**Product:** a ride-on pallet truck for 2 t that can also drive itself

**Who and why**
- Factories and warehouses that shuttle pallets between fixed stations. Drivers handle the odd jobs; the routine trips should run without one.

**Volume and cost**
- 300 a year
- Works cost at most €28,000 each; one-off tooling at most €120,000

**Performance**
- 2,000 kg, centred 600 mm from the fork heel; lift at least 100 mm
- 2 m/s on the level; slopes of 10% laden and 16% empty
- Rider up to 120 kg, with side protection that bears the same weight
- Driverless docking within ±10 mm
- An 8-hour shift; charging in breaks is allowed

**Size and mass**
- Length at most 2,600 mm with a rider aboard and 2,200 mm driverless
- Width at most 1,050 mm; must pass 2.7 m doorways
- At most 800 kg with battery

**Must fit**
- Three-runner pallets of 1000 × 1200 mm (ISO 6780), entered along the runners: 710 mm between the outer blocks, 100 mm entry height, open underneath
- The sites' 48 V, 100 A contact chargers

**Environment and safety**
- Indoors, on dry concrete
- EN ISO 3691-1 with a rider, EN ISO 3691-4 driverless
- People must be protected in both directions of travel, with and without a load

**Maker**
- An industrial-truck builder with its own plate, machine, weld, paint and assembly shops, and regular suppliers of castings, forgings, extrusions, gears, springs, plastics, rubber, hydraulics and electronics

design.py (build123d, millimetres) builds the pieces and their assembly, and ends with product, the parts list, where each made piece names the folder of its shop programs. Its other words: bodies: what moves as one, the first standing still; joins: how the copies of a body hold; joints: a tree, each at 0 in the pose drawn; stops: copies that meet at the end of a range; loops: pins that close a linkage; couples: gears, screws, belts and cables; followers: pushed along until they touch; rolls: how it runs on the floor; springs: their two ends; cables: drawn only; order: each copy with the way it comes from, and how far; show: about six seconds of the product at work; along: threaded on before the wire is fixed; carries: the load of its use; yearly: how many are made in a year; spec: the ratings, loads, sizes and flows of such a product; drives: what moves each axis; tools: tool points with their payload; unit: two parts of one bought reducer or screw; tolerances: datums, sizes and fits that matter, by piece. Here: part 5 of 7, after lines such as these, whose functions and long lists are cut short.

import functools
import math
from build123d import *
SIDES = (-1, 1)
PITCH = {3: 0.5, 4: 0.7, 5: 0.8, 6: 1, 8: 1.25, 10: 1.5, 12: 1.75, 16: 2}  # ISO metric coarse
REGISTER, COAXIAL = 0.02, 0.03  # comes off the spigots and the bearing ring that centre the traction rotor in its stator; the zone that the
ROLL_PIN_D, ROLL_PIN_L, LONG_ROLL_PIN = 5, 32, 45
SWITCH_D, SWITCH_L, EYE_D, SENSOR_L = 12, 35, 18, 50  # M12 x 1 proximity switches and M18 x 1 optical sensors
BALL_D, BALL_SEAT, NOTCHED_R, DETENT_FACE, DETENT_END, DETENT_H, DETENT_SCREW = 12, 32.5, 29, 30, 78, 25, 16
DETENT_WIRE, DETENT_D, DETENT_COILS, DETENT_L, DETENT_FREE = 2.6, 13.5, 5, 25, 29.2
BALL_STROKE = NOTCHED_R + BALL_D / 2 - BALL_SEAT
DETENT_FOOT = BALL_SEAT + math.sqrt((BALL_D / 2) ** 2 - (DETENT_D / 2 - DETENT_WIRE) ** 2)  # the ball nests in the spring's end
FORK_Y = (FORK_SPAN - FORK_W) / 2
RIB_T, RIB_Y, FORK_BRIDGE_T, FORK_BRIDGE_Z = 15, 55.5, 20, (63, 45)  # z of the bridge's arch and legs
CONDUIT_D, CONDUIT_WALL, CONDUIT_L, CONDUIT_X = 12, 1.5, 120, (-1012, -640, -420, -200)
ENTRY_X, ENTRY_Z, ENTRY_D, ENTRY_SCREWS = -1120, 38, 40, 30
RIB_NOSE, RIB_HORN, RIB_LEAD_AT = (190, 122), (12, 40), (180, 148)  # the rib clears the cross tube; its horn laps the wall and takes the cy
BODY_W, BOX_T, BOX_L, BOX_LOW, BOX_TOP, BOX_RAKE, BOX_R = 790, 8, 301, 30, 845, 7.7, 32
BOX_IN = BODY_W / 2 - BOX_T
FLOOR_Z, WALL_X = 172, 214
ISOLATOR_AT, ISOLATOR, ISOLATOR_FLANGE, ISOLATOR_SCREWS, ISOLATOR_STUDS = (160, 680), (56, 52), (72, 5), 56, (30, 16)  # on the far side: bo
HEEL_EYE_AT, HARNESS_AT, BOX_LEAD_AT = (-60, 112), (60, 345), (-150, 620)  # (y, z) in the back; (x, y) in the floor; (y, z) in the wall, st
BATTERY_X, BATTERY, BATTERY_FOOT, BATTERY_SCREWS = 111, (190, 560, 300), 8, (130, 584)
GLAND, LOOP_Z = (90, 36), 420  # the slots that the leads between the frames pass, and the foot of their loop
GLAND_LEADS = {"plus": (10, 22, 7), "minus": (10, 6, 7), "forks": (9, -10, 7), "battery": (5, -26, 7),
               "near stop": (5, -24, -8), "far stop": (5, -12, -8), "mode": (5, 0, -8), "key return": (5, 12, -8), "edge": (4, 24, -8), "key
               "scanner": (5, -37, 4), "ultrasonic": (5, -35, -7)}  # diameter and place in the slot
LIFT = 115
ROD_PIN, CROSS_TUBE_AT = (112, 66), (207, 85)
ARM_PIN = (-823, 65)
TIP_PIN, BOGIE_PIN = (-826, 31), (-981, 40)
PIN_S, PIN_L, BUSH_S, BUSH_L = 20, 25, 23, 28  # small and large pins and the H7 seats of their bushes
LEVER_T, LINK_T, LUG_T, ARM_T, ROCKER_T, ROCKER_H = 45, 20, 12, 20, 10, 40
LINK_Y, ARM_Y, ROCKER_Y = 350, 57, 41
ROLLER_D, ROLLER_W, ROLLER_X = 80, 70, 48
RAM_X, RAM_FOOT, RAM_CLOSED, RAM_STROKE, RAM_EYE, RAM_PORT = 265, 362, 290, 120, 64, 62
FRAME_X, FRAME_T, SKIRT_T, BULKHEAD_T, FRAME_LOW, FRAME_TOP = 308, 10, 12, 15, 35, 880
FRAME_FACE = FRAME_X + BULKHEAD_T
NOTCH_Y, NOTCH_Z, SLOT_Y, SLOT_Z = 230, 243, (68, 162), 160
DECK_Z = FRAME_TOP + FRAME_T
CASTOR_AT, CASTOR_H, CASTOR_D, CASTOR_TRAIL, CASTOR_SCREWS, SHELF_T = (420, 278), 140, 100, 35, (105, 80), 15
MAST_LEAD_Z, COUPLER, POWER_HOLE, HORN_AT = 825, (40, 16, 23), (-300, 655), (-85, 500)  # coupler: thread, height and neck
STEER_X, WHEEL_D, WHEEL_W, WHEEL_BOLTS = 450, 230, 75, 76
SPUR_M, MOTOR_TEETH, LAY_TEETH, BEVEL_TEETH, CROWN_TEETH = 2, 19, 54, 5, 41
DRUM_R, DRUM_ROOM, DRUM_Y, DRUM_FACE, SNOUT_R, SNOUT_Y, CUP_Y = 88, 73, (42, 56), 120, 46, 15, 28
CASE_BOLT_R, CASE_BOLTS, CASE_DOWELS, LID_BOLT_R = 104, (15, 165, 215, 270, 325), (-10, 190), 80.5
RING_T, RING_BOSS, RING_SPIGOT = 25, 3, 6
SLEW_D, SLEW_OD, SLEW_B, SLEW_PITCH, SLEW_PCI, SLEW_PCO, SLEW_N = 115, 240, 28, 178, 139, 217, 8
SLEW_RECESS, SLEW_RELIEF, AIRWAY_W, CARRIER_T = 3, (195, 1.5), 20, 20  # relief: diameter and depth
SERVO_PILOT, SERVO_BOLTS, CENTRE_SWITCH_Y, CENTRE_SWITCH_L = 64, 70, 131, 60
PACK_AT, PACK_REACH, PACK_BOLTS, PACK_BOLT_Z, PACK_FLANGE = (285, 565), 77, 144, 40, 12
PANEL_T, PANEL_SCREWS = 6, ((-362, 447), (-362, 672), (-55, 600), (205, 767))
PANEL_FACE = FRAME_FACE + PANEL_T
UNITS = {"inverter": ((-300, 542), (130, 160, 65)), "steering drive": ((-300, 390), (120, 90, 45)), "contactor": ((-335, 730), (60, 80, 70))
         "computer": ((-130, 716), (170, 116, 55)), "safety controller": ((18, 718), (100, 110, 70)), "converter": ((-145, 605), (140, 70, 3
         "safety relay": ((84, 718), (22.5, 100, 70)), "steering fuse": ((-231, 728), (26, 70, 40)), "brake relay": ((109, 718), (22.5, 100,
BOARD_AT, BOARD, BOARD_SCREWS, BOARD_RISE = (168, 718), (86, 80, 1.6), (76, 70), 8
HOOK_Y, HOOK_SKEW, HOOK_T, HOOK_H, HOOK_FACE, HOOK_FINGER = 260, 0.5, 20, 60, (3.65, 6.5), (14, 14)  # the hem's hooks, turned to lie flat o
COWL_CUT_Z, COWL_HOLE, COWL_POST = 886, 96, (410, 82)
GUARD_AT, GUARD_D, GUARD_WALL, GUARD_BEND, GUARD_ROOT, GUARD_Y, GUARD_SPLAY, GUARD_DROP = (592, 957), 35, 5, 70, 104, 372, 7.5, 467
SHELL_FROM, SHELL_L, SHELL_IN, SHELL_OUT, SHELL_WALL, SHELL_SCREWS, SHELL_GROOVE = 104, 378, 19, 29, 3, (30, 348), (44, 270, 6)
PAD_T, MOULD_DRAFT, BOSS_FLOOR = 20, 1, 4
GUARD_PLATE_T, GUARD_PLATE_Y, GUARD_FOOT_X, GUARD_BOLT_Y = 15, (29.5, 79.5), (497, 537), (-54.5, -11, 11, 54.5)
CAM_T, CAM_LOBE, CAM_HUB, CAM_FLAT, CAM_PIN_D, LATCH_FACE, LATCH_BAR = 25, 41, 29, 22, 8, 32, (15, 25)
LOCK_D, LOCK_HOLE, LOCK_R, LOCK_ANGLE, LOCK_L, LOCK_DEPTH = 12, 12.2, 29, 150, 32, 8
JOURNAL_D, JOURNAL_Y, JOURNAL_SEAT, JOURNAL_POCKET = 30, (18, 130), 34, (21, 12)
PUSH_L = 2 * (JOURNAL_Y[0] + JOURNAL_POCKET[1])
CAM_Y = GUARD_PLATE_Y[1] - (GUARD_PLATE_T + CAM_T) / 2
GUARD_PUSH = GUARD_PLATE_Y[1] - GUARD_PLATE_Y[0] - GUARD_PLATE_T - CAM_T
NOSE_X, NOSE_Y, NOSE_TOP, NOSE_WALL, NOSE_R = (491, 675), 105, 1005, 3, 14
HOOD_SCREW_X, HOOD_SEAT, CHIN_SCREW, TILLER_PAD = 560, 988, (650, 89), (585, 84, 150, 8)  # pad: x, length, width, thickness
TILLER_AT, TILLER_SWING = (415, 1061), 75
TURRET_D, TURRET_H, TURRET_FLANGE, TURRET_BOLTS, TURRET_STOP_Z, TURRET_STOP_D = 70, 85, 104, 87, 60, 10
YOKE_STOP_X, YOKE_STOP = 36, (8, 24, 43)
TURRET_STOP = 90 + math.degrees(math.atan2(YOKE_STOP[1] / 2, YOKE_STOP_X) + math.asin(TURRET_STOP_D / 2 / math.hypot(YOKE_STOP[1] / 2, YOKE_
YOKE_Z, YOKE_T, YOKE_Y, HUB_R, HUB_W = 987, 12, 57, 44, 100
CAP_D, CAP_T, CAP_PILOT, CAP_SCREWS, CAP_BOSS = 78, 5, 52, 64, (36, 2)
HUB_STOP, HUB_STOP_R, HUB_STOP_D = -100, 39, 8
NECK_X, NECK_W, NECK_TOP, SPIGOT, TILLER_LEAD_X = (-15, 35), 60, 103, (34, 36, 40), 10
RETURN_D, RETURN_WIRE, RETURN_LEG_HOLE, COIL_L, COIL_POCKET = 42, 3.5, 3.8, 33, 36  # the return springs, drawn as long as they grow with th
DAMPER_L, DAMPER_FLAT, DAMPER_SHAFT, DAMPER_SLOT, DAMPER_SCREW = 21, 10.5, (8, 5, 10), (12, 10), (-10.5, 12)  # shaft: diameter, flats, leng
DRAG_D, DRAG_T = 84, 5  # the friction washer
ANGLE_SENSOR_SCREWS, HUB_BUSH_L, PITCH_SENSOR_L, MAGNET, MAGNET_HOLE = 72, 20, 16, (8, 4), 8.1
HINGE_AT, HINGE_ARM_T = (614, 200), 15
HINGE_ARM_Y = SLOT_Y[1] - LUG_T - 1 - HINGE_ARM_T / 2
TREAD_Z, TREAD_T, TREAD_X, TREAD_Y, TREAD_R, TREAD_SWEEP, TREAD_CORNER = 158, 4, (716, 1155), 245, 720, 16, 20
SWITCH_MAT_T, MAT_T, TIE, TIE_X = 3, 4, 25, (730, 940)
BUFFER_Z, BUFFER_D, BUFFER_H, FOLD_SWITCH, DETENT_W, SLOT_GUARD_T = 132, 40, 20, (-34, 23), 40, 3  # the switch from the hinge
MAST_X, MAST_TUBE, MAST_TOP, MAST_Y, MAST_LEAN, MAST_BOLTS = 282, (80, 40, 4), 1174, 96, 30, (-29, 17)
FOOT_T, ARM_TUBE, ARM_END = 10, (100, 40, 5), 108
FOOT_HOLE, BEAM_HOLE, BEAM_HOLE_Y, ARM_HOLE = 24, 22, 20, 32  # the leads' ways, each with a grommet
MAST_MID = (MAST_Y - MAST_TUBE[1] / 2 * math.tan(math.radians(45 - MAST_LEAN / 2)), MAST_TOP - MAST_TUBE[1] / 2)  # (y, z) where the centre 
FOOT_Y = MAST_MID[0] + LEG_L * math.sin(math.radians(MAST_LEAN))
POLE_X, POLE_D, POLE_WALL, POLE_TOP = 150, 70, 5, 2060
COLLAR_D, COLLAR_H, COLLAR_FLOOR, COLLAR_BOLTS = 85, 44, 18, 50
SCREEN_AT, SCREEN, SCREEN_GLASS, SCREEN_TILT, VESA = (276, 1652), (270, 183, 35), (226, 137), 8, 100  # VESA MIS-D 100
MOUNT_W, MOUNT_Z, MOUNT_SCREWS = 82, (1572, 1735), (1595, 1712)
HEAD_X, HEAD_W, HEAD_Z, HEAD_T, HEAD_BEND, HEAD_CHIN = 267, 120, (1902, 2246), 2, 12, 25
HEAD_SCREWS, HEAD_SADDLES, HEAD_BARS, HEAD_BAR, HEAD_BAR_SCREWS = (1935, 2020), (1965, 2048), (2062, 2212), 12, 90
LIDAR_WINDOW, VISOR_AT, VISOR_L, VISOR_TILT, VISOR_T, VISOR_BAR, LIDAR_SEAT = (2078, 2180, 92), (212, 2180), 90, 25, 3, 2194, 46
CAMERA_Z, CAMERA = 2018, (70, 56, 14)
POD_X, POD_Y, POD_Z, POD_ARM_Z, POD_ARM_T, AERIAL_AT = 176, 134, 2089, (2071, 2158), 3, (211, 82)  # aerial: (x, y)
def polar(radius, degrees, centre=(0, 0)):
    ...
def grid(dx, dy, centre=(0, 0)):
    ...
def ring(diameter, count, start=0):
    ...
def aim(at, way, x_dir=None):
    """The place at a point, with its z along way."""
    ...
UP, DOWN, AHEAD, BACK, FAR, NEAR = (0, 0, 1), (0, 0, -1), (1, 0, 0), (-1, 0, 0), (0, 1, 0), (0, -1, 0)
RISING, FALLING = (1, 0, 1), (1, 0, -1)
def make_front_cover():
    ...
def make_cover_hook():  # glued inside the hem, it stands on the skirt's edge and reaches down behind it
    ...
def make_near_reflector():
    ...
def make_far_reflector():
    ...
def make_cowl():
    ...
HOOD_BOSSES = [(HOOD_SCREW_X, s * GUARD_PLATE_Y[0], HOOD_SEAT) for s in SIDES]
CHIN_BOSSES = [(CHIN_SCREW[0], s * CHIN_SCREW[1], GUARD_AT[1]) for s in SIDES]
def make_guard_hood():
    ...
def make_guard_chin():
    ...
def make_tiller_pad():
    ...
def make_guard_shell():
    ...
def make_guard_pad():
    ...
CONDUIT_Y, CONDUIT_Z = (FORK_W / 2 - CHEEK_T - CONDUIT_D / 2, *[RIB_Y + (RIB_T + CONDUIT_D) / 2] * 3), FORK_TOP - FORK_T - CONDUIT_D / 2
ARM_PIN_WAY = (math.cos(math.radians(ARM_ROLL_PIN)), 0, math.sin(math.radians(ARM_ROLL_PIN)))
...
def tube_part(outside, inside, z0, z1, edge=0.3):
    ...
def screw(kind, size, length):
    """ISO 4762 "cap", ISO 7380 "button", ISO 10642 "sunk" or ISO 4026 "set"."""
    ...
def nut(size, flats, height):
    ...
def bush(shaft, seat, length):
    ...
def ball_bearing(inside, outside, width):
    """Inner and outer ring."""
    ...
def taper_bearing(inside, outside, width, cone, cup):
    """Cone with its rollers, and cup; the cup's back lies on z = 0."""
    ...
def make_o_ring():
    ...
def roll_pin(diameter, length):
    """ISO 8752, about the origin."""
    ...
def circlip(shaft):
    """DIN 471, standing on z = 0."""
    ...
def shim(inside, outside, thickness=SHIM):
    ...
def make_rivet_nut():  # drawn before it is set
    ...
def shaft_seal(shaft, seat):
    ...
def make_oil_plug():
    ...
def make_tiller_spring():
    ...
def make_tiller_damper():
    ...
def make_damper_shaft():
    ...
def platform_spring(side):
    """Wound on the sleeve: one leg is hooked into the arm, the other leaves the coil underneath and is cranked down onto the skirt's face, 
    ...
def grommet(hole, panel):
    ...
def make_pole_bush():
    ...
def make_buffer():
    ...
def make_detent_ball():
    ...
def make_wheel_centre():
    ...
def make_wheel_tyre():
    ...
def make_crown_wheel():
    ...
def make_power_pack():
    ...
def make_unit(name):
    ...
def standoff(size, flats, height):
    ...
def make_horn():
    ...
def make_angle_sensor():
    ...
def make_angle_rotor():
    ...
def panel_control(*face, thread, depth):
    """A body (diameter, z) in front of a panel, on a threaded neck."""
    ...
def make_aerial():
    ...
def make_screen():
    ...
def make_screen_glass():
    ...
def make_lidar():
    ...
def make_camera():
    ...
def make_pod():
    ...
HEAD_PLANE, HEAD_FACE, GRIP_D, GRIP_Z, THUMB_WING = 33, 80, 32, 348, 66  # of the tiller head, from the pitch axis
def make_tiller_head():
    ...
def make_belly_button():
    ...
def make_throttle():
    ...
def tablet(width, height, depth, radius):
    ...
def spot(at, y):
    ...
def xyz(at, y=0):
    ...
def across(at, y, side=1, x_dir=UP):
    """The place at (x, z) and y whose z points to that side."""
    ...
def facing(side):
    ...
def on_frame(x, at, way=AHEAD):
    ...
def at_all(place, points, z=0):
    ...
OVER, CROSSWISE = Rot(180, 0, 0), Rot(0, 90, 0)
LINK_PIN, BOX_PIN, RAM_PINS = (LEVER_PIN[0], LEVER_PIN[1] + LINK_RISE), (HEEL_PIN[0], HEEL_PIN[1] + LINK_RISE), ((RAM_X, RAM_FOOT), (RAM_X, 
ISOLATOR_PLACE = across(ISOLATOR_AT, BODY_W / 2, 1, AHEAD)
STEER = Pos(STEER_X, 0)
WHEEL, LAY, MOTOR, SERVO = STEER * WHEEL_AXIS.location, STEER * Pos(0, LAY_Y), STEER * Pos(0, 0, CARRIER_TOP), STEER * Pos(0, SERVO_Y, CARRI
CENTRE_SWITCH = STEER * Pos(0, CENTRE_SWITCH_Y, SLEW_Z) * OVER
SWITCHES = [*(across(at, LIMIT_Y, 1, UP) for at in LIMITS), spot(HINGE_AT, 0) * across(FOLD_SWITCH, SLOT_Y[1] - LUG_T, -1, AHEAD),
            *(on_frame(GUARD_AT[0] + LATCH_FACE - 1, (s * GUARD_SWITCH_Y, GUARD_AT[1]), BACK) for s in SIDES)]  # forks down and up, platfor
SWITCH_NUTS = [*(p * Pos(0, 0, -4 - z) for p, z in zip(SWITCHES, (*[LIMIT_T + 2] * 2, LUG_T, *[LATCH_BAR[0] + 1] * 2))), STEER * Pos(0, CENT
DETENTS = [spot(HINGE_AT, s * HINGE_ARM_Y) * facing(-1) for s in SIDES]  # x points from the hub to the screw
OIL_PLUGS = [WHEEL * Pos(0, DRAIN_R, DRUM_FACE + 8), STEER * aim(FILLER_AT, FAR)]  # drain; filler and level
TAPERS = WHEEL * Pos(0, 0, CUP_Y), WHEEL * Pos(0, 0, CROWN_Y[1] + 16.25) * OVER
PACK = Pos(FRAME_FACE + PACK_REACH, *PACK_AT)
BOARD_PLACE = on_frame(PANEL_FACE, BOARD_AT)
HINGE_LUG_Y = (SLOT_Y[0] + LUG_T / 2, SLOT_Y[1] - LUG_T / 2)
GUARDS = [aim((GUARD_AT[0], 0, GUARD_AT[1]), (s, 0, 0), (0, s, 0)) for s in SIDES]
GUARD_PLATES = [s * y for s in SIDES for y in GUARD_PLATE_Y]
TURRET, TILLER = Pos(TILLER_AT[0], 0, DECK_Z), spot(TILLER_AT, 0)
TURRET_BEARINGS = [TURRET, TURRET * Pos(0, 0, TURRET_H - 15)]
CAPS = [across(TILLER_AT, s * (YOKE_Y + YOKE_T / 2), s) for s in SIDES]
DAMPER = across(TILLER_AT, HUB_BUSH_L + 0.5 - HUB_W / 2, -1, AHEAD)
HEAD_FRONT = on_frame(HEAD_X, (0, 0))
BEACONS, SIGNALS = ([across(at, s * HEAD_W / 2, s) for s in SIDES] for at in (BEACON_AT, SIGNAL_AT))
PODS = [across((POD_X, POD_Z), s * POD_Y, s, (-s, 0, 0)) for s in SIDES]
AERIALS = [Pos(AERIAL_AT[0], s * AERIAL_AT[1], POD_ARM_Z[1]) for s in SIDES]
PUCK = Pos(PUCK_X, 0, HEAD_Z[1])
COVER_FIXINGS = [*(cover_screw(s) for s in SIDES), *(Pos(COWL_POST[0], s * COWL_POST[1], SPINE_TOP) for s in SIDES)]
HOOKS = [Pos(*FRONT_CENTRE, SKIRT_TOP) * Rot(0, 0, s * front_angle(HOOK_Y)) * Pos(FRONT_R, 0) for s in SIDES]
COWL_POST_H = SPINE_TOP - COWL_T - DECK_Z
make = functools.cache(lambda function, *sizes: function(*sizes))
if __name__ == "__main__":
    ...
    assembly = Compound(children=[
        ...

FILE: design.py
        WHEEL * Pos(0, 0, SNOUT_Y) * shaft_seal(SEAL_LAND[0], 62),  # Hub seal-1
        TAPERS[0] * taper_bearing(35, 72, 18.25, 17, 15)[0],  # Hub bearing cone-1
        TAPERS[0] * taper_bearing(35, 72, 18.25, 17, 15)[1],  # Hub bearing cup-1
        WHEEL * make_crown_wheel(),  # Crown wheel-1
        WHEEL * Pos(0, 0, CROWN_Y[0]) * OVER * shim(35, 45),  # Crown shim-1
        TAPERS[1] * OVER * shim(42, 52),  # Lid shim-1
        TAPERS[1] * taper_bearing(25, 52, 16.25, 15, 13)[0],  # Lid bearing cone-1
        TAPERS[1] * taper_bearing(25, 52, 16.25, 15, 13)[1],  # Lid bearing cup-1
        WHEEL * Pos(0, 0, CROWN_Y[1] + 15) * tube_part(30, 10.5, 0, 5),  # Shaft washer-1
        WHEEL * Pos(0, 0, CROWN_Y[1] + 20) * screw("cap", 10, 20),  # Shaft screw-1
        WHEEL * Pos(0, 0, DRUM_FACE) * make_case_lid(),  # Case lid-1
        WHEEL * Pos(0, 0, DRUM_FACE - 6) * make_o_ring(),  # Lid O-ring-1
        *[p * make(tube_part, 13.5, 10.2, 0, 1, 0.1) for p in OIL_PLUGS],  # Plug ring
        *[p * Pos(0, 0, 1) * make(make_oil_plug) for p in OIL_PLUGS],  # Oil plug
        STEER * Pos(BREATHER_AT) * panel_control((11, 0), (11, 10), (9, 12), thread=8, depth=7),  # Breather-1
        *[p * screw("cap", 6, 20) for p in at_all(WHEEL, ring(2 * LID_BOLT_R, 6), DRUM_FACE + 8)],  # Case lid screw
        WHEEL * make_wheel_centre(),  # Drive wheel centre-1
        WHEEL * make_wheel_tyre(),  # Drive wheel tyre-1
        *[p * OVER * screw("cap", 10, 20) for p in at_all(WHEEL, ring(WHEEL_BOLTS, 5), -8)],  # Wheel screw

        PACK * make_power_pack(),  # Power pack-1
        *[on_frame(FRAME_FACE + PACK_FLANGE, at) * screw("cap", 10, 25) for at in PACK_SCREWS],  # Power pack screw
        Pos(FRAME_FACE, 0) * make_panel(),  # Electrical panel-1
        *[on_frame(PANEL_FACE, at) * screw("cap", 6, 16) for at in PANEL_SCREWS],  # Panel screw
        on_frame(PANEL_FACE, UNITS["inverter"][0]) * make_unit("inverter"),  # Traction inverter-1
        on_frame(PANEL_FACE, UNITS["steering drive"][0]) * make_unit("steering drive"),  # Steering drive-1
        on_frame(PANEL_FACE, UNITS["contactor"][0]) * make_unit("contactor"),  # Main contactor-1
        on_frame(PANEL_FACE, UNITS["fuse"][0]) * make_unit("fuse"),  # Main fuse-1
        on_frame(PANEL_FACE, UNITS["computer"][0]) * make_unit("computer"),  # Navigation computer-1
        on_frame(PANEL_FACE, UNITS["safety controller"][0]) * make_unit("safety controller"),  # Safety controller-1
        on_frame(PANEL_FACE, UNITS["converter"][0]) * make_unit("converter"),  # Converter-1
        on_frame(PANEL_FACE, UNITS["safety relay"][0]) * make_unit("safety relay"),  # Safety relay-1
        on_frame(PANEL_FACE, UNITS["steering fuse"][0]) * make_unit("steering fuse"),  # Steering fuse-1
        on_frame(PANEL_FACE, UNITS["brake relay"][0]) * make_unit("brake relay"),  # Brake relay-1
        *[on_frame(PANEL_FACE + 5, at) * screw("cap", 5, 10) for name in UNITS for at in unit_screws(name, UNITS[name][0])],  # Unit screw
        *[p * make(standoff, 3, 5.5, BOARD_RISE) for p in at_all(BOARD_PLACE, grid(*BOARD_SCREWS))],  # Board standoff
        BOARD_PLACE * Pos(0, 0, BOARD_RISE) * make_io_board(),  # Output board-1
        *[p * screw("cap", 3, 6) for p in at_all(BOARD_PLACE, grid(*BOARD_SCREWS), BOARD_RISE + BOARD[2])],  # Board screw
        on_frame(FRAME_FACE, HORN_AT) * make_horn(),  # Horn-1
        *[p * make(tube_part, SWITCH_D, 0, -SWITCH_L, 0) for p in SWITCHES],  # Proximity switch
        CENTRE_SWITCH * tube_part(SWITCH_D, 0, -CENTRE_SWITCH_L, 0),  # Centre switch-1
        *[p * nut(SWITCH_D, 17, 4) for p in SWITCH_NUTS],  # Switch nut

        *[spot(HINGE_AT, s * HINGE_ARM_Y) * make(make_platform_arm) for s in SIDES],  # Platform arm
        *[across((x, TREAD_Z - TIE / 2), 0) * make(make_platform_tie) for x in TIE_X],  # Platform tie
        Pos(0, 0, TREAD_Z) * make_platform_deck(),  # Platform deck-1
        Pos() * make_platform_rim(),  # Platform rim-1
        Pos(0, 0, TREAD_Z + TREAD_T) * make_switch_mat(),  # Switch mat-1
        Pos(0, 0, TREAD_Z + TREAD_T + SWITCH_MAT_T) * make_platform_mat(),  # Platform mat-1
        *[across(HINGE_AT, s * HINGE_ARM_Y) * bush(PIN_S, BUSH_S, 15) for s in SIDES],  # Platform bush
        *[across(HINGE_AT, s * sum(SLOT_Y) / 2, s, AHEAD) * make(make_hinge_pin) for s in SIDES],  # Hinge pin
        *[spot(HINGE_AT, s * HINGE_LUG_Y[0]) * CROSSWISE * roll_pin(ROLL_PIN_D, ROLL_PIN_L) for s in SIDES],  # Hinge roll pin
        *[across(HINGE_AT, s * (SLOT_Y[0] + LUG_T + 0.3), s) * make(make_spring_sleeve) for s in SIDES],  # Spring sleeve
        spot(HINGE_AT, 0) * platform_spring(-1),  # Near platform spring-1
        spot(HINGE_AT, 0) * platform_spring(1),  # Far platform spring-1
        *[p * make(make_buffer) for p in BUFFERS],  # Platform buffer
        *[p * make(make_buffer_stop) for p in BUFFERS],  # Buffer stop
        *[p * Pos(0, 0, BUFFER_H) * make(make_heel_pad) for p in BUFFERS],  # Heel pad

        Pos() * make_front_cover(),  # Front cover-1
        *[p * Rot(0, 0, -s * HOOK_SKEW) * make(make_cover_hook) for s, p in zip(SIDES, HOOKS)],  # Cover hook
        *[p * make(tube_part, 18, 6.4, 0, 1.6, 0.1) for p in COVER_FIXINGS],  # Cover washer
        *[p * Pos(0, 0, 1.6) * screw("button", 6, 12) for p in COVER_FIXINGS],  # Cover screw
        Pos() * make_near_reflector(),  # Near reflector-1
        Pos() * make_far_reflector(),  # Far reflector-1
        Pos() * make_cowl(),  # Cowl-1
        *[Pos(COWL_POST[0], s * COWL_POST[1], DECK_Z) * make(standoff, 6, 13, COWL_POST_H) for s in SIDES],  # Cowl post
        Pos(sum(GUARD_FOOT_X) / 2, 0, DECK_Z) * make_guard_foot(),  # Guard foot-1
        *[Pos(sum(GUARD_FOOT_X) / 2, y, DECK_Z + FOOT_T) * screw("cap", 10, 20) for y in GUARD_BOLT_Y],  # Guard foot screw
        *[Pos(0, y) * make(make_guard_plate) for y in GUARD_PLATES],  # Guard plate
        *[across(GUARD_AT, y) * bush(JOURNAL_D, JOURNAL_SEAT, GUARD_PLATE_T) for y in GUARD_PLATES],  # Guard bush
        spot(GUARD_AT, 0) * make_latch_bar(),  # Latch bar-1
        *[p * Pos(BALL_SEAT, 0) * make(make_detent_ball) for p in DETENTS],  # Detent ball
        *[p * Pos(DETENT_FOOT, 0) * CROSSWISE * make(make_detent_spring) for p in DETENTS],  # Detent spring
        *[p * Pos(DETENT_FOOT + DETENT_L + DETENT_SCREW, 0) * CROSSWISE * screw("set", DETENT_SCREW, DETENT_SCREW) for p in DETENTS],  # Detent screw
        *[spot(GUARD_AT, s * CAM_Y) * make(make_guard_cam) for s in SIDES],  # Guard cam
        *[aim(xyz(GUARD_AT, s * CAM_Y), RISING) * roll_pin(CAM_PIN_D, 60) for s in SIDES],  # Cam roll pin
        *[across(polar(LOCK_R, LOCK_ANGLE, GUARD_AT), s * (CAM_Y + CAM_T / 2 + LOCK_DEPTH), -s) * make(tube_part, LOCK_D, 0, 0, LOCK_L, 1) for s in SIDES],  # Lock dowel
        *[across(GUARD_AT, 0, s, RISING) * make(make_guard_journal) for s in SIDES],  # Guard journal
        across(GUARD_AT, -PUSH_L / 2) * make_guard_spring(),  # Guard spring-1
        *[p * make(make_guard_tube) for p in GUARDS],  # Guard tube
        *[p * GUARD_LEAF * make(make_guard_shell) for p in GUARDS],  # Guard shell
        *[p * GUARD_LEAF * Pos(0, -s, GUARD_D / 2 + 0.3) * OVER * make(tube_part, 6, 5, -8, 0, 0.1) for p in GUARDS for s in SHELL_SCREWS],  # Shell insert

        *[p * GUARD_LEAF * Pos(0, -s, math.sqrt((GUARD_D / 2 - GUARD_WALL) ** 2 - 4.25 ** 2)) * OVER * screw("cap", 5, 12) for p in GUARDS for s in SHELL_SCREWS],  # Shell screw
        *[p * GUARD_LEAF * Pos(0, 0, -SHELL_IN) * Rot(0, 180, 0) * make(make_guard_pad) for p in GUARDS],  # Guard pad
        Pos() * make_guard_hood(),  # Guard hood-1
        *[Pos(at) * Pos(0, 0, BOSS_FLOOR) * screw("cap", 5, 12) for at in HOOD_BOSSES],  # Hood screw
        *[Pos(at) * OVER * make(tube_part, 6, 5, -8, 0, 0.1) for at in CHIN_BOSSES],  # Hood insert
        Pos() * make_guard_chin(),  # Guard chin-1
        *[Pos(at) * Pos(0, 0, -BOSS_FLOOR) * OVER * screw("cap", 5, 12) for at in CHIN_BOSSES],  # Chin screw
        Pos(TILLER_PAD[0], 0, NOSE_TOP) * make_tiller_pad(),  # Tiller pad-1

        TURRET * make_tiller_turret(),  # Tiller turret-1
        *[p * screw("cap", 8, 20) for p in at_all(TURRET, ring(TURRET_BOLTS, 4, 45), 12)],  # Turret screw
        *[TURRET * Rot(0, 0, s * TURRET_STOP) * Pos(TURRET_D / 2 - 10, 0, TURRET_STOP_Z) * CROSSWISE * make(tube_part, TURRET_STOP_D, 0, 0, 20, 1) for s in SIDES],  # Turret dowel
        *[p * ball_bearing(25, 52, 15)[0] for p in TURRET_BEARINGS],  # Turret bearing inner
        *[p * ball_bearing(25, 52, 15)[1] for p in TURRET_BEARINGS],  # Turret bearing outer
        TURRET * make_tiller_post(),  # Tiller post-1
        TURRET * OVER * circlip(25),  # Post circlip-1
        TURRET * Pos(0, 0, -FRAME_T) * make_angle_sensor(),  # Angle sensor-1
        TURRET * make_angle_rotor(),  # Angle sensor rotor-1
        TURRET * Pos(0, 0, ANGLE_ROTOR_Z[0]) * OVER * circlip(25),  # Rotor circlip-1
        *[TURRET * Pos(0, s * ANGLE_SENSOR_SCREWS / 2, -FRAME_T - 3) * OVER * screw("cap", 4, 10) for s in SIDES],  # Angle sensor screw
        Pos(TILLER_AT[0], 0, YOKE_Z) * make_yoke_base(),  # Yoke base-1
        Pos(TILLER_AT[0] + YOKE_STOP_X, 0, YOKE_Z) * make_yoke_stop(),  # Yoke stop-1
        TURRET * Pos(0, 0, TURRET_H) * make_friction_washer(),  # Friction washer-1
        TURRET * Pos(0, 0, TURRET_H + DRAG_T) * tube_part(44, 35, 0, POST_SHOULDER - TURRET_H - DRAG_T),  # Wave spring-1
        *[TILLER * Pos(0, s * YOKE_Y) * make(make_yoke_cheek) for s in SIDES],  # Yoke cheek
        *[across(polar(HUB_STOP_R, HUB_STOP, TILLER_AT), s * (YOKE_Y + YOKE_T / 2), -s) * make(tube_part, 8, 0, 0, 20, 0.8) for s in SIDES],  # Hub dowel
        *[p * make(make_hub_cap) for p in CAPS],  # Hub cap
        *[p * screw("sunk", 5, 16) for cap in CAPS for p in at_all(cap, ring(CAP_SCREWS, 3), CAP_T)],  # Hub cap screw
        TILLER * make_tiller_arm(),  # Tiller arm-1
        *[across(TILLER_AT, s * (HUB_W - HUB_BUSH_L) / 2) * bush(PIN_S, BUSH_S, HUB_BUSH_L) for s in SIDES],  # Hub bush
        across(TILLER_AT, HUB_W / 2 - HUB_BUSH_L - 1, -1) * tube_part(BUSH_S - 0.1, 0, 0, PITCH_SENSOR_L),  # Pitch sensor-1
        across(TILLER_AT, HUB_W / 2 - HUB_BUSH_L) * tube_part(MAGNET[0], 0, 0, MAGNET[1]),  # Pitch magnet-1
        DAMPER * make_tiller_damper(),  # Tiller damper-1
        DAMPER * make_damper_shaft(),  # Tiller damper shaft-1
        TILLER * aim((-DAMPER_FLAT - DAMPER_SCREW[1], DAMPER_SCREW[0], 0), BACK) * screw("set", 4, DAMPER_SCREW[1]),  # Damper set screw-1
        across(TILLER_AT, COIL_POCKET - HUB_W / 2, -1) * make(make_tiller_spring),  # Near tiller spring-1
        across(TILLER_AT, HUB_W / 2 - COIL_POCKET) * make(make_tiller_spring),  # Far tiller spring-1
        TILLER * make_tiller_head(),  # Tiller head-1
        TILLER * make_belly_button(),  # Belly button-1
        *[TILLER * across((HEAD_PLANE, GRIP_Z), s * 42, s, (-s, 0, 0)) * make(make_throttle) for s in SIDES],  # Throttle
        TILLER * on_frame(HEAD_FACE, (0, 348)) * tablet(38, 36, 5, 6),  # Horn button-1
        TILLER * on_frame(HEAD_FACE, (0, 294)) * tablet(36, 24, 1, 1),  # Tiller display-1
        TILLER * on_frame(HEAD_FACE, (0, 194)) * tube_part(18, 0, 0, 6, 1.5),  # Creep button-1
        TILLER * on_frame(NECK_X[1] - 1, (0, NECK_TOP + 18)) * screw("cap", 6, 16),  # Tiller head screw-1

        *[Pos(MAST_X, s * FOOT_Y, DECK_Z) * make(make_mast_foot) for s in SIDES],  # Mast foot
        *[p * OVER * screw("cap", 10, 20) for p in at_all(Pos(), mast_bolts(), FRAME_TOP)],  # Mast screw
        *[Pos(MAST_X, s * FOOT_Y, DECK_Z + FOOT_T) * facing(-s) * Rot(-MAST_LEAN, 0, 0) * make(make_mast_leg) for s in SIDES],  # Mast leg
        across((MAST_X, MAST_MID[1]), 0, -1, AHEAD) * make_mast_beam(),  # Mast beam-1
        Pos(0, 0, MAST_MID[1]) * make_pole_arm(),  # Pole arm-1
        *[on_frame(MAST_X - MAST_TUBE[0] / 2, (s * BEAM_HOLE_Y, MAST_MID[1]), BACK) * grommet(BEAM_HOLE, MAST_TUBE[2]) for s in SIDES],  # Beam grommet
        Pos(POLE_X, 0, MAST_TOP) * grommet(ARM_HOLE, ARM_TUBE[2]),  # Collar grommet-1
        Pos(ARM_END, 0, MAST_MID[1]) * make_arm_cap(),  # Arm cap-1
        Pos(POLE_X, 0, MAST_TOP) * make_pole_collar(),  # Pole collar-1
        *[p * OVER * screw("cap", 8, 20) for p in at_all(Pos(POLE_X, 0), ring(COLLAR_BOLTS, 4, 45), MAST_TOP - ARM_TUBE[2])],  # Collar screw
        Pos(POLE_X, 0, POLE_FOOT) * make_pole(),  # Pole-1
        *[on_frame(POLE_X - POLE_D / 2, (0, z), BACK) * make(make_rivet_nut) for z in MOUNT_SCREWS + HEAD_SCREWS],  # Rivet nut
        on_frame(POLE_X + POLE_D / 2, (0, SCREEN_AT[1])) * grommet(20, POLE_WALL + 2.5),  # Pole grommet-1
        Pos(POLE_X, 0, POLE_TOP) * make_pole_bush(),  # Pole bush-1
        *[on_frame(POLE_BACK - HEAD_T, (0, z), BACK) * screw("button", 6, 20) for z in MOUNT_SCREWS + HEAD_SCREWS],  # Pole screw
        Pos() * make_screen_cheek(-1),  # Near screen cheek-1
        Pos() * make_screen_cheek(1),  # Far screen cheek-1
        SCREEN_PLACE * Pos(0, 0, -SCREEN[2] - 3) * make_screen_plate(),  # Screen plate-1
        SCREEN_PLACE * make_screen(),  # Screen-1
        SCREEN_PLACE * make_screen_glass(),  # Screen glass-1
        *[p * OVER * screw("cap", 4, 10) for p in at_all(SCREEN_PLACE, grid(VESA, VESA), -SCREEN[2] - 3)],  # Screen screw
        Pos() * make_head_side(-1),  # Near head side-1
        Pos() * make_head_side(1),  # Far head side-1
        *[Pos(0, 0, z) * make(make_head_saddle) for z in HEAD_SADDLES],  # Head saddle
        *[spot(at, 0) * make(make_head_bar) for at in (*((HEAD_X - HEAD_T - HEAD_BAR / 2, z) for z in HEAD_BARS), (VISOR_AT[0] - HEAD_BAR / 2, VISOR_BAR))],  # Head bar
        *[Pos(POD_X, 0) * facing(s) * make(make_pod_arm) for s in SIDES],  # Pod arm
        Pos() * make_head_face(),  # Head face-1
        *[HEAD_FRONT * Pos(s * HEAD_BAR_SCREWS / 2, z) * screw("button", 4, 8) for z in (*HEAD_BARS, CAMERA_Z) for s in SIDES],  # Face screw
        Pos() * make_lidar_visor(),  # Lidar visor-1
        *[on_frame(VISOR_AT[0] + VISOR_T, (s * HEAD_BAR_SCREWS / 2, VISOR_BAR)) * screw("button", 4, 10) for s in SIDES],  # Visor screw
        LIDAR_PLACE * make_lidar(),  # Lidar-1
        *[LIDAR_PLACE * Pos(s * 24, 0, -VISOR_T) * OVER * screw("button", 4, 10) for s in SIDES],  # Lidar screw
        HEAD_FRONT * Pos(0, CAMERA_Z) * make_camera(),  # Depth camera-1
        *[p * panel_control((52, 0), (52, 10), (46, 17), (30, 21), thread=22, depth=14) for p in BEACONS],  # Warning lamp
        SPOT_PLACE * panel_control((44, 0), (44, 5), (38, 8), thread=22, depth=14),  # Spot lamp-1
        *[p * Pos(0, 0, -HEAD_T) * OVER * nut(22, 27, 3) for p in (*BEACONS, SPOT_PLACE)],  # Lamp nut
        *[p * panel_control((18, 0), (18, 16), (13, 22), thread=12, depth=14) for p in SIGNALS],  # Signal lamp
        *[p * make(make_pod) for p in PODS],  # Side sensor
        *[p * Pos(0, 0, -t) * OVER * nut(12, 17, 4) for places, t in ((SIGNALS, HEAD_T), (PODS, POD_ARM_T)) for p in places],  # Sensor nut
        *[across((POD_X, POD_ARM_Z[1] + 12), s * HEAD_W / 2, s) * grommet(14, HEAD_T) for s in SIDES],  # Head grommet
        *[Pos(2 * POD_X - AERIAL_AT[0], s * AERIAL_AT[1], POD_ARM_Z[1]) * grommet(8.5, POD_ARM_T) for s in SIDES],  # Arm grommet
        *[p * make(make_aerial) for p in AERIALS],  # Aerial
        *[p * Pos(0, 0, -POD_ARM_T) * OVER * nut(8, 13, 4) for p in AERIALS],  # Aerial nut
        PUCK * panel_control((46, 0), (46, 20), (40, 26), thread=16, depth=6),  # Mobile aerial-1
        PUCK * Pos(0, 0, -HEAD_T) * OVER * nut(16, 19, 2.5),  # Mobile aerial nut-1
    ])


# ---------------------------------------------------------------- product

def made(name, material, finish):
    return {name: {"folder": name.lower().replace(" ", "_"), "material": material, "finish": finish}}


def all_made(material, finish, *names):
    return {name: entry for one in names for name, entry in made(one, material, finish).items()}


def bought(what, material, finish, grams, *threads):
    return {"bought": what, "material": material, "finish": finish, "grams": grams, **({"threads": list(threads)} if threads else {})}


def thread(male, size, start, way, length, pitch=None):
    return {"male": male, "d": size, "pitch": pitch or PITCH[size], "from": list(start), "to": [a + b * length for a, b in zip(start, way)]}


def neck(size, pitch, length):
    return thread(True, size, (0, 0, 0), DOWN, length, pitch)


def tapped(size, depth, way, points):
    return [thread(False, size, p, way, depth) for p in points]


def panel_nut(size, pitch, flats, height, grams):
    return bought(f"thin panel nut M{size}x{pitch}, hexagon {flats}, {height} thick, brass", "brass", "nickel", grams, thread(False, size, (0, 0, 0), UP, height, pitch))


def dry_bush(shaft, seat, length):
    return bought(f"PTFE-lined dry bush ISO 3547, {shaft} x {seat} x {length}", "mild steel strip with sintered bronze and PTFE lining", "tin-plated steel", round((seat ** 2 - shaft ** 2) * length / 170))


def copies(name, first, last=None):
    """The names of the copies from first to last, or of so many."""
    return [f"{name}-{k}" for k in (range(first, last + 1) if last else range(1, first + 1))]


def one(*names, k=1):
    return [f"{name}-{k}" for name in names]


def pairs(*names):
    return [copy for name in names for copy in copies(name, 2)]


def half(name, count, k):
    """The near (1) or far (2) half of a piece's copies."""
    return copies(name, (k - 1) * count // 2 + 1, k * count // 2)


def join(how, first, second):
    """Joins copies in turn; one copy of the second list takes as many of the first as fall to it."""
    first, second = ([v] if isinstance(v, str) else v for v in (first, second))
    return [[a, second[k * len(second) // len(first)], how] for k, a in enumerate(first)]


def hinge(name, on, moves, at, axis, **more):
    return {"name": name, "type": "hinge", "on": on, "moves": moves, "at": list(at), "axis": list(axis), **more}


def slide(name, on, moves, at, axis, travel, **more):
    return {**hinge(name, on, moves, at, axis, **more), "type": "slide", "range": list(travel)}


def point(place, x=0, y=0, z=0):
    return tuple((place * Pos(x, y, z)).position)


def put(names, way=UP, travel=80, **more):
    return {"put": [names] if isinstance(names, str) else names, **({} if "path" in more else {"from": list(way), "travel": travel}), **more}


def sideways(names):
    """Two steps, for the near and the far copies."""
    return put(names[:len(names) // 2], NEAR), put(names[len(names) // 2:], FAR)


def group(name, way, *steps, **more):
    """Built aside, then put in as one."""
    return {"group": name, "steps": list(steps)}, put("@" + name, way, 400, **more)


def cable(diameter, finish, *points):
    """Points are (x, y, z); a body's name stands before those that it carries."""
    body, stops = "drive frame", []
    for p in points:
        body, stops = (p, stops) if isinstance(p, str) else (body, stops + [(body, Vector(p))])
    steps = [b[1] - a[1] for a, b in zip(stops, stops[1:])]
    ways = [(u + v).normalized() for u, v in zip(steps[:1] + steps, steps + steps[-1:])]
    return {"d": diameter, "finish": finish, "through": [[name, [round(c, 1) for c in at], [round(c, 3) for c in way]] for (name, at), way in zip(stops, ways)]}


HANDS = ((1, "near", -1), (2, "far", 1))
S235, S355, DC01, ALUMINIUM = "mild steel S235", "structural steel S355", "steel DC01", "aluminium 6061-T6"
GREY, BLUE, DARK, BLACK, ZINC, GROUND = "#4b4b4d paint", "#6cb8f4 paint", "#38383a plastic", "black plastic", "zinc steel", "ground steel"
TRACTION_MOTOR = "AC induction traction motor 48 V 2.5 kW, 7.8 N m rated at 3060 rpm, 24 N m peak, 4000 rpm at most, with thermistor and a safety encoder of two outputs"
STEERING_SERVO = "steering servo motor 48 V 400 W with an absolute safety encoder of two outputs and 40:1 planetary gearhead"
POWER_PACK = "hydraulic power pack 48 V 2.2 kW, 2 cc gear pump, 150 bar relief, check, lowering and flow valves, pressure sensor, 1.5 l tank"
PRESS_CYLINDER = "single-acting hydraulic block cylinder 20 / 12 x 25, 250 bar"
CYLINDER, BEVEL_SET = "single-acting hydraulic cylinder 50 / 30 x 120 with bushed eyes, 250 bar", "spiral bevel reducer set 5:41, lapped"
TILLER_HEAD, CASTOR = "CANopen Safety tiller head 24 V with throttle, lift keys, horn, hard-wired two-channel belly switch and display", "heavy-duty swivel castor 100 x 49 polyurethane, 600 kg"
SLEWING_BEARING, BRAKE = "sealed crossed roller bearing with bolt holes 115 x 240 x 28", "spring-applied brake with flange 24 V 40 W, size 32 N m, set to 25 N m, with varistor"
SCREEN_CHEEKS, HEAD_SIDES = one("Near screen cheek", "Far screen cheek"), one("Near head side", "Far head side")
STOP_BUTTON = "latching stop button for a 22 mm hole in panels to 10 mm, 40 mm mushroom, 2 NC"
TILLER_DAMPER = "one-way rotary vane damper 22.9 x 21, 180 degrees, 3 N m at 20 rpm as the tiller rises, shaft 8 with flats 5"
ANGLE_SENSOR, ENTRY_ROLLER = "two-channel hollow-shaft Hall angle sensor, D bore 25 x 23.5, 24 V", "pallet entry roller 40 x 51 nylon in a steel fork"
DRIVE_WHEEL, TOUCH_SCREEN = "drive wheel 230 x 75, polyurethane on cast iron, 1200 kg", "10.1 inch panel touch screen 24 V 12 W, VESA 100"
# Every screw is fitted with medium thread-locker; those of the gear case, its lid and the ring gear with sealing thread-locker.
SCREWS = {"Lid screw": "ISO7380 M4x12", "Battery screw": "ISO4762 M8x16", "Charging contact screw": "ISO4762 M6x35", "Junction box screw": "ISO7380 M5x16", "Isolator screw": "ISO7380 M5x12", "Entry roller screw": "ISO10642 M5x12",
          "Castor screw": "ISO4762 M10x25", "Scanner screw": "ISO4762 M5x12", "Ultrasonic unit screw": "ISO4762 M5x12", "Guide block screw": "ISO4762 M12x80", "Pressure cylinder screw": "ISO4762 M10x45",
          "Slewing bearing screw": "ISO4762 M8x35", "Ring gear screw": "ISO4762 M8x40", "Motor screw": "ISO4762 M10x25", "Brake screw": "ISO4762 M6x80", "Servo screw": "ISO4762 M6x25",
          "Gear case screw": "ISO4762 M10x30", "Case ear screw": "ISO4762 M10x50", "Shaft screw": "ISO4762 M10x20", "Case lid screw": "ISO4762 M6x20", "Wheel screw": "ISO4762 M10x20", "Power pack screw": "ISO4762 M10x25",
          "Panel screw": "ISO4762 M6x16", "Unit screw": "ISO4762 M5x10", "Board screw": "ISO4762 M3x6", "Cover screw": "ISO7380 M6x12",
          "Guard foot screw": "ISO4762 M10x20", "Shell screw": "ISO4762 M5x12", "Hood screw": "ISO4762 M5x12", "Chin screw": "ISO4762 M5x12", "Turret screw": "ISO4762 M8x20",
          "Angle sensor screw": "ISO4762 M4x10", "Hub cap screw": "ISO10642 M5x16", "Tiller head screw": "ISO4762 M6x16", "Mast screw": "ISO4762 M10x20", "Collar screw": "ISO4762 M8x20",
          "Pole screw": "ISO7380 M6x20", "Screen screw": "ISO4762 M4x10", "Face screw": "ISO7380 M4x8", "Visor screw": "ISO7380 M4x10", "Lidar screw": "ISO7380 M4x10",
          "Gear case dowel": "ISO2338 8x20", "Turret dowel": "ISO2338 10x20", "Detent ball": "BALL 12", "Detent screw": "ISO4026 M16x16", "Damper set screw": "ISO4026 M4x12",
          "Shell insert": "INSERT M5x8", "Hood insert": "INSERT M5x8", "Lid O-ring": "ORING 140x3", "Aerial nut": "ISO4035 M8",
          **{f"{name} bearing {part}": f"BEARING {size}" for name, size in (("Roller", 6204), ("Motor", 6204), ("Turret", 6205)) for part in ("inner", "outer")}}
UNIT_NAMES = one("Traction inverter", "Steering drive", "Main contactor", "Main fuse", "Navigation computer", "Safety controller", "Converter", "Safety relay", "Steering fuse", "Brake relay")
BEVEL_RATIO, SPUR_RATIO = CROWN_TEETH / BEVEL_TEETH, LAY_TEETH / MOTOR_TEETH
LIFT_STEPS = ((0, 0), (28, 10), (58, 22), (87, 35.3), (LIFT, 51.5))  # the lift and the wheel arms' swing, by which the bogies stay level

LOAD_FRAME = [*pairs("Fork channel", "Fork deck", "Fork cheek", "Mirrored fork cheek", "Fork nose", "Fork bridge", "Ram cheek", "Wall rib", "Heel pin", "Heel roll pin", "Arm shaft", "Entry roller fork", "Junction box screw",
                     "Stop button plate", "Stop button body", "Stop button head"),
              *one("Near box side", "Far box side", "Box back", "Box floor", "Box wall", "Battery lid", "Battery", "Battery isolator", "Key switch", "Charging contact", "Junction box", "Box gland", "Floor grommet"), *copies("Fork conduit", 8), *pairs("Rib grommet"),
              *(c for name in ("Fork rib", "Heel boss", "Box lug", "Lid screw", "Battery screw", "Charging contact screw", "Isolator screw", "Entry roller screw", "Shaft collar", "Collar roll pin", "Heel shim", "Arm shim") for c in copies(name, 4)),
              *copies("Control nut", 3), *copies("Photo sensor", 3), *copies("Photo sensor nut", 3), *copies("Link pin", 3, 4), *copies("Link roll pin", 3, 4), *copies("Link shim", 5, 8), *one("Ram pin", "Ram roll pin", k=2),
              *one("Scanner shelf", "Ultrasonic unit"), "Safety scanner-3", *copies("Scanner screw", 5, 6), *pairs("Ultrasonic sensor", "Ultrasonic sensor nut", "Ultrasonic unit screw")]


def fork_bodies(k, hand):
    return {f"{hand} link": [f"Upper link-{k}", *half("Link bush", 4, k)],
            f"{hand} rod": [f"Rod bar-{k}", *half("Rod cheek", 8, k), *half("Rod bush", 8, k)],
            f"{hand} wheel arm": [*half("Wheel arm", 4, k), *half("Arm bush", 4, k), *half("Bogie trunnion", 4, k), *half("Trunnion roll pin", 4, k), *one("Arm bridge", "Tip pin", "Tip roll pin", k=k)],
            f"{hand} bogie": [*half("Rocker plate", 4, k), *half("Rocker bush", 4, k), *half("Roller axle", 4, k), *half("Axle roll pin", 8, k), *half("Roller bearing inner", 8, k), *half("Roller shim", 8, k)],
            **{f"{hand} roller {n}": [f"Load roller-{2 * k - 2 + n}", *half("Roller bearing outer", 8, k)[2 * n - 2:2 * n]] for n in (1, 2)},
            f"{hand} entry roller": [f"Entry roller-{k}"], f"{hand} castor": [f"Castor fork-{k}"], f"{hand} castor wheel": [f"Castor wheel-{k}"],
            f"{hand} guard": [*one("Guard tube", "Guard journal", "Guard cam", "Lock dowel", "Cam roll pin", "Guard shell", "Guard pad", k=k), *half("Shell insert", 4, k), *half("Shell screw", 4, k)],
            f"{hand} platform ball": [f"Detent ball-{k}"]}


def side_joints(k, hand, side):
    y = side * FORK_Y
    return [hinge(f"{hand} link", "drive frame", f"{hand} link", xyz(LINK_PIN, side * LINK_Y), FAR),
            hinge(f"{hand} rod", "lever", f"{hand} rod", xyz(ROD_PIN, y), FAR),
            hinge(f"{hand} wheel arm", "load frame", f"{hand} wheel arm", xyz(ARM_PIN, y), NEAR),
            hinge(f"{hand} bogie", f"{hand} wheel arm", f"{hand} bogie", xyz(BOGIE_PIN, y), FAR, range=[0, LIFT_STEPS[-1][1]], holds_by="load"),  # it swings free, and the floor keeps it level
            *(hinge(f"{hand} roller {n}", f"{hand} bogie", f"{hand} roller {n}", (BOGIE_PIN[0] + s * ROLLER_X, y, BOGIE_PIN[1]), FAR) for n, s in zip((1, 2), SIDES)),
            hinge(f"{hand} entry roller", "load frame", f"{hand} entry roller", (ENTRY_X, y, ENTRY_Z), FAR),
            hinge(f"{hand} castor", "drive frame", f"{hand} castor", (CASTOR_AT[0], side * CASTOR_AT[1], CASTOR_H - 15), UP),
            hinge(f"{hand} castor wheel", f"{hand} castor", f"{hand} castor wheel", (CASTOR_AT[0] - CASTOR_TRAIL, side * CASTOR_AT[1], CASTOR_D / 2), FAR),
            hinge(f"{hand} guard", "drive frame", f"{hand} guard", xyz(GUARD_AT, side * CAM_Y), NEAR, type="turn-slide", range={"turn": [0, 90], "slide": sorted((0, side * GUARD_PUSH))},
                  after={f"{hand} guard.slide": side * GUARD_PUSH}, holds_by=[f"Lock dowel-{k}", f"Guard plate-{2 * k}"]),
            slide(f"{hand} platform ball", "drive frame", f"{hand} platform ball", point(DETENTS[k - 1], BALL_SEAT), BACK, (0, BALL_STROKE))]


def guards(pushed, angle):
    return {f"{hand} guard.{how}": value for _, hand, side in HANDS for how, value in (("slide", side * GUARD_PUSH * pushed), ("turn", angle))}


def roller_steps(n):
    near, far = (one("Roller bearing inner", "Roller bearing outer", k=2 * n - 1 + s) for s in (0, 1))
    return group(f"roller {n}", UP, put(f"Load roller-{n}"), put(near, NEAR), put(f"Roller axle-{n}", FAR), put(far, FAR), put(f"Roller shim-{2 * n - 1}", NEAR), put(f"Roller shim-{2 * n}", FAR))


def wheel_arm_steps(k, hand):
    arms, plates, trunnions = half("Wheel arm", 4, k), half("Rocker plate", 4, k), half("Bogie trunnion", 4, k)
    bogie = group(f"{hand} bogie", DOWN, *roller_steps(2 * k - 1), *roller_steps(2 * k), *sideways(plates), *sideways(half("Rocker bush", 4, k)), put(half("Axle roll pin", 8, k)))
    return group(f"{hand} wheel arm", BACK, put(f"Arm bridge-{k}"), *sideways(arms), *sideways(half("Arm bush", 4, k)), *bogie, *sideways(trunnions), put(half("Trunnion roll pin", 4, k)))


def rod_steps(k, hand):
    cheeks, bushes = half("Rod cheek", 8, k), half("Rod bush", 8, k)
    rod = group(f"{hand} rod", BACK, put(f"Rod bar-{k}"), put([cheeks[0], cheeks[3]], NEAR), put(cheeks[1:3], FAR), put([bushes[0], bushes[3]], NEAR), put(bushes[1:3], FAR))
    out = NEAR if k == 1 else FAR
    return [*rod, put(half("Rod shim", 4, k)), put(f"Rod pin-{k}", out), put(f"Rod roll pin-{k}"), *wheel_arm_steps(k, hand), put(f"Tip pin-{k}", out), put(f"Tip roll pin-{k}", ARM_PIN_WAY)]


def guard_steps(k, hand, side):
    out, inward = ((0, s * side * math.cos(math.radians(GUARD_SPLAY)), s * math.sin(math.radians(GUARD_SPLAY))) for s in (1, -1))
    shell = group(f"{hand} guard shell", out, put(f"Guard shell-{k}"), put(half("Shell insert", 4, k), inward))
    return group(f"{hand} guard", (0, side, 0), put(f"Guard tube-{k}"), put(f"Guard journal-{k}", (0, -side, 0)), *shell, put(half("Shell screw", 4, k), inward), put(f"Guard pad-{k}", inward))


def plug(name, aside=0):
    """A lead's end on a unit's terminals, and the point where it stands clear of them."""
    (y, z), (_, height, depth) = UNITS[name]
    return [(PANEL_FACE + depth + out, y + aside, z + height / 2 - 27) for out in (0, 20)]


def terminal(aside, up):
    """The same on the output board."""
    return [(PANEL_FACE + BOARD_RISE + BOARD[2] + out, BOARD_AT[0] + aside, BOARD_AT[1] + up) for out in (10, 40)]


def isolator_stud(side):
    """The same on the battery isolator."""
    return [point(ISOLATOR_PLACE, side * ISOLATOR_STUDS[0] / 2, 0, -ISOLATOR[1] - ISOLATOR_STUDS[1] - out) for out in (0, 60)]


def through_bulkhead(lead):
    _, lane, row = GLAND_LEADS[lead]
    y, z = POWER_HOLE[0] - lane, POWER_HOLE[1] + row
    return [(RAM_X - row, y + 22, z - 45), *((x, y, z) for x in (FRAME_X - 6, FRAME_X, FRAME_FACE, PANEL_FACE + 30))]

def between_frames(lead):
    """From the battery box through a hanging loop, inboard of the upper link, to the front of the bulkhead."""
    _, lane, row = GLAND_LEADS[lead]
    y, z = BOX_LEAD_AT[0] + lane, BOX_LEAD_AT[1] + row
    return ["load frame", *((x, y, z) for x in (185, WALL_X, WALL_X + BOX_T, WALL_X + BOX_T + 6)), (RAM_X + row, y, z - 45), (RAM_X + row, y - 5, LOOP_Z + 70),
            "drive frame", (RAM_X, (BOX_LEAD_AT[0] + POWER_HOLE[0] + 25) / 2, LOOP_Z - lane), (RAM_X - row, POWER_HOLE[0] + 30 - lane, LOOP_Z + 70), *through_bulkhead(lead)]


def up_the_pole(diameter, finish, source, side, dx, dy, top, *onward):
    """Two leads that meet in a coupler on the bulkhead: from the source, and on through a leg, the beam and the arm of the bracket and up the pole."""
    x, y, z, level = FOOT_LEAD_X + dx, side * COUPLER_Y + dy, MAST_MID[1], MAST_LEAD_Z + dx
    return (cable(diameter, finish, *source, (400, y - 5 * side, level - 15), (FRAME_FACE + 40, y, level), (FRAME_FACE + COUPLER[1], y, level)),
            cable(diameter, finish, (FRAME_FACE - COUPLER[2], y, level), (x + 8, y + 8 * side, level + 2), (x, side * (FOOT_Y - 4) + dy, 858),
                  (x, side * FOOT_Y + dy, FRAME_TOP + 2), (x, side * FOOT_Y + dy, DECK_Z + FOOT_T), (x, side * (FOOT_Y - 23) + dy, DECK_Z + 50), (x, side * (MAST_MID[0] + 16) + dy, z - 28), (x, side * (MAST_MID[0] - 26), z + dy),
                  (x - 10, side * (BEAM_HOLE_Y + 6 - dx), z + dy), (MAST_X - MAST_TUBE[0] / 2, side * (BEAM_HOLE_Y - dx), z + dy), (POLE_X + 26, side * 4, z + dx - 4), (POLE_X + dx, side * 6, MAST_TOP),
                  (POLE_X + dx, side * 6, POLE_FOOT + 10), (POLE_X + 2 * dx, side * 8, top), *onward))


def along_fork(sensor, rise):
    """From a tip sensor through the conduits, so far over their middle, and under the arm's collar and the bridge, to the heel."""
    start = point(sensor, z=-SENSOR_L)
    y = math.copysign(FORK_Y, start[1])
    first, *others = ([(x + run, aside, CONDUIT_Z) for run in (-6, 0, CONDUIT_L, CONDUIT_L + 6)] for x, aside in zip(CONDUIT_X, CONDUIT_Y))
    way = [(-1141, y - start[1] + 12, 62), (-1139, 44, 66), (-1100, 58, 68), *first, (-846, 74, 42), (-800, 74, 37), (-752, 72, 38), *(p for run in others for p in run), (-20, 70, 68), (30, 72, 70)]
    return ["load frame", start, *((x, y - aside, z + rise) for x, aside, z in way)]


def through_ribs(dx, dz=0):
    """Across the truck, under the floor and through the near fork's ribs."""
    return [(RIB_LEAD_AT[0] + dx, y, RIB_LEAD_AT[1] + dz) for y in (120, -80, RIB_Y - FORK_Y, -RIB_Y - FORK_Y - RIB_T)]


def from_under_floor(lead, dx):
    """Through the near fork's ribs, up beside the battery and across the frames to the safety controller."""
    x, y = HARNESS_AT[0] + dx, 7 - HARNESS_AT[1]
    return [*through_ribs(dx, 5.5)[1:], (158, y - dx, 160), (x + 28, y - dx, 146), *((x, y, z) for z in (FLOOR_Z - 2, FLOOR_Z + 30, 630)), (100 + dx, -262, 700 - dx),
            *between_frames(lead), (418 + dx, -228, 664), (438 + dx, -65, 700), *plug("safety controller", dx - 8)[::-1]]


RED, BLACK_LEAD, ORANGE, GREY_LEAD, GREEN = "red rubber", "black rubber", "orange rubber", "grey rubber", "green rubber"
BATTERY_TOP, JUNCTION_Y = FLOOR_Z + BOX_T + BATTERY[2] + 26, 24 - BOX_IN
SLEW_REGISTER, RING_REGISTER = [0, SLEW_OD / 2, SLEW_RECESS / 2], [0, (SLEW_D - REGISTER) / 2, RING_T + RING_BOSS + RING_SPIGOT / 2]
TILLER_SPRINGS = one("Near tiller spring", "Far tiller spring")
SCREEN_WAY, LIDAR_WAY, SPOT_WAY = (list(p.z_axis.direction) for p in (SCREEN_PLACE, LIDAR_PLACE, SPOT_PLACE))

product = {
    "name": "Dual-mode autonomous ride-on pallet truck, 2 t",
    "yearly": 300,
    "pieces": {
        **all_made(S235, GREY, "Fork cheek", "Mirrored fork cheek", "Fork nose", "Niche wall", "Niche roof", "Cover strip", "Hook keeper", "Gusset", "Mast leg", "Mast beam", "Mast foot",
                   "Fork conduit", "Detent block", "Seam strip", "Limit bracket", "Buffer stop", "Heel pad", "Head bar", "Guard foot", "Latch bar", "Guard plate", "Yoke base", "Yoke stop", "Yoke cheek", "Screen plate", "Head saddle", "Pod arm"),
        **all_made(S355, GREY, "Fork channel", "Skirt", "Fork deck", "Fork rib", "Near box side", "Far box side", "Box back", "Box floor", "Box wall", "Box lug", "Ram cheek", "Bulkhead", "Top plate", "Castor shelf", "Frame lug", "Ram lug",
                   "Fork bridge", "Pole arm", "Slot guard", "Slot roof", "Inner hinge lug", "Outer hinge lug", "Lever", "Cross tube", "Upper link", "Rod bar", "Rod cheek", "Carrier", "Guide sleeve", "Tiller post", "Shaft collar",
                   "Heel boss", "Wall rib", "Guard journal"),
        **all_made(S355, "#c9c46a paint", "Wheel arm", "Arm bridge", "Rocker plate"),
        **all_made(S235, "#2c2c2e paint", "Bumper rail", "Apron"),
        **all_made("wear steel 450 HB", GREY, "Platform arm"),
        **all_made(S355, BLUE, "Platform tie", "Platform rim", "Platform deck"),
        **all_made(DC01, GREY, "Battery lid", "Near screen cheek", "Far screen cheek", "Near head side", "Far head side", "Head face"),
        **all_made("alloy steel 42CrMo4", GROUND, "Heel pin", "Lever pin", "Link pin", "Ram pin", "Rod pin", "Tip pin", "Arm shaft", "Hinge pin", "Bogie trunnion", "Guide rod", "Wheel shaft", "Ring gear"),
        **all_made("case-hardening steel 16MnCr5", "blackened steel", "Motor pinion", "Lay gear", "Steering pinion"),
        **all_made("steel C45", ZINC, "Roller axle", "Guide block", "Guard cam", "Tiller turret"),
        **all_made("steel C45", "blackened steel", "Cone spacer", "Cup spacer", "Cup ring"),
        **all_made("stainless steel 303", GREY, "Hub cap"),
        **all_made("galvanised steel DX51D", ZINC, "Castor shim"),
        **all_made("ductile iron", "black paint", "Gear case", "Case lid"),
        **all_made("spring steel", "black paint", "Drive spring"),
        **all_made("spring steel", "blackened steel", "Detent spring", "Guard spring"),
        **all_made("aluminium A356", GREY, "Tiller arm"),
        **all_made(ALUMINIUM, "#d9dadc paint", "Pole", "Pole collar"),
        **all_made("aluminium 5052-H32", "aluminium", "Electrical panel", "Lidar visor"),
        **all_made(S355, "#e8e8ea paint", "Guard tube"),
        **all_made("acetal (POM)", BLACK, "Spring sleeve", "Friction washer"),
        **all_made("ABS", "#74bdf7 plastic", "Front cover"),
        **all_made("ABS", DARK, "Cowl", "Cover hook"),
        **all_made("ABS", "#3c3c3e plastic", "Guard hood", "Guard chin"),
        **all_made("ABS", "#e8e8ea plastic", "Guard shell"),
        **all_made("foam", "#232528 plastic", "Guard pad"),
        **all_made("resin", "#f0352b plastic", "Near reflector", "Far reflector"),
        **all_made("rubber", "#55565a rubber", "Platform mat", "Tiller pad"),
        **all_made("FR4", "green", "Output board"),
        **all_made(S235, GREY, "Scanner shelf"),
        **{name: {"bought": standard} for name, standard in SCREWS.items()},
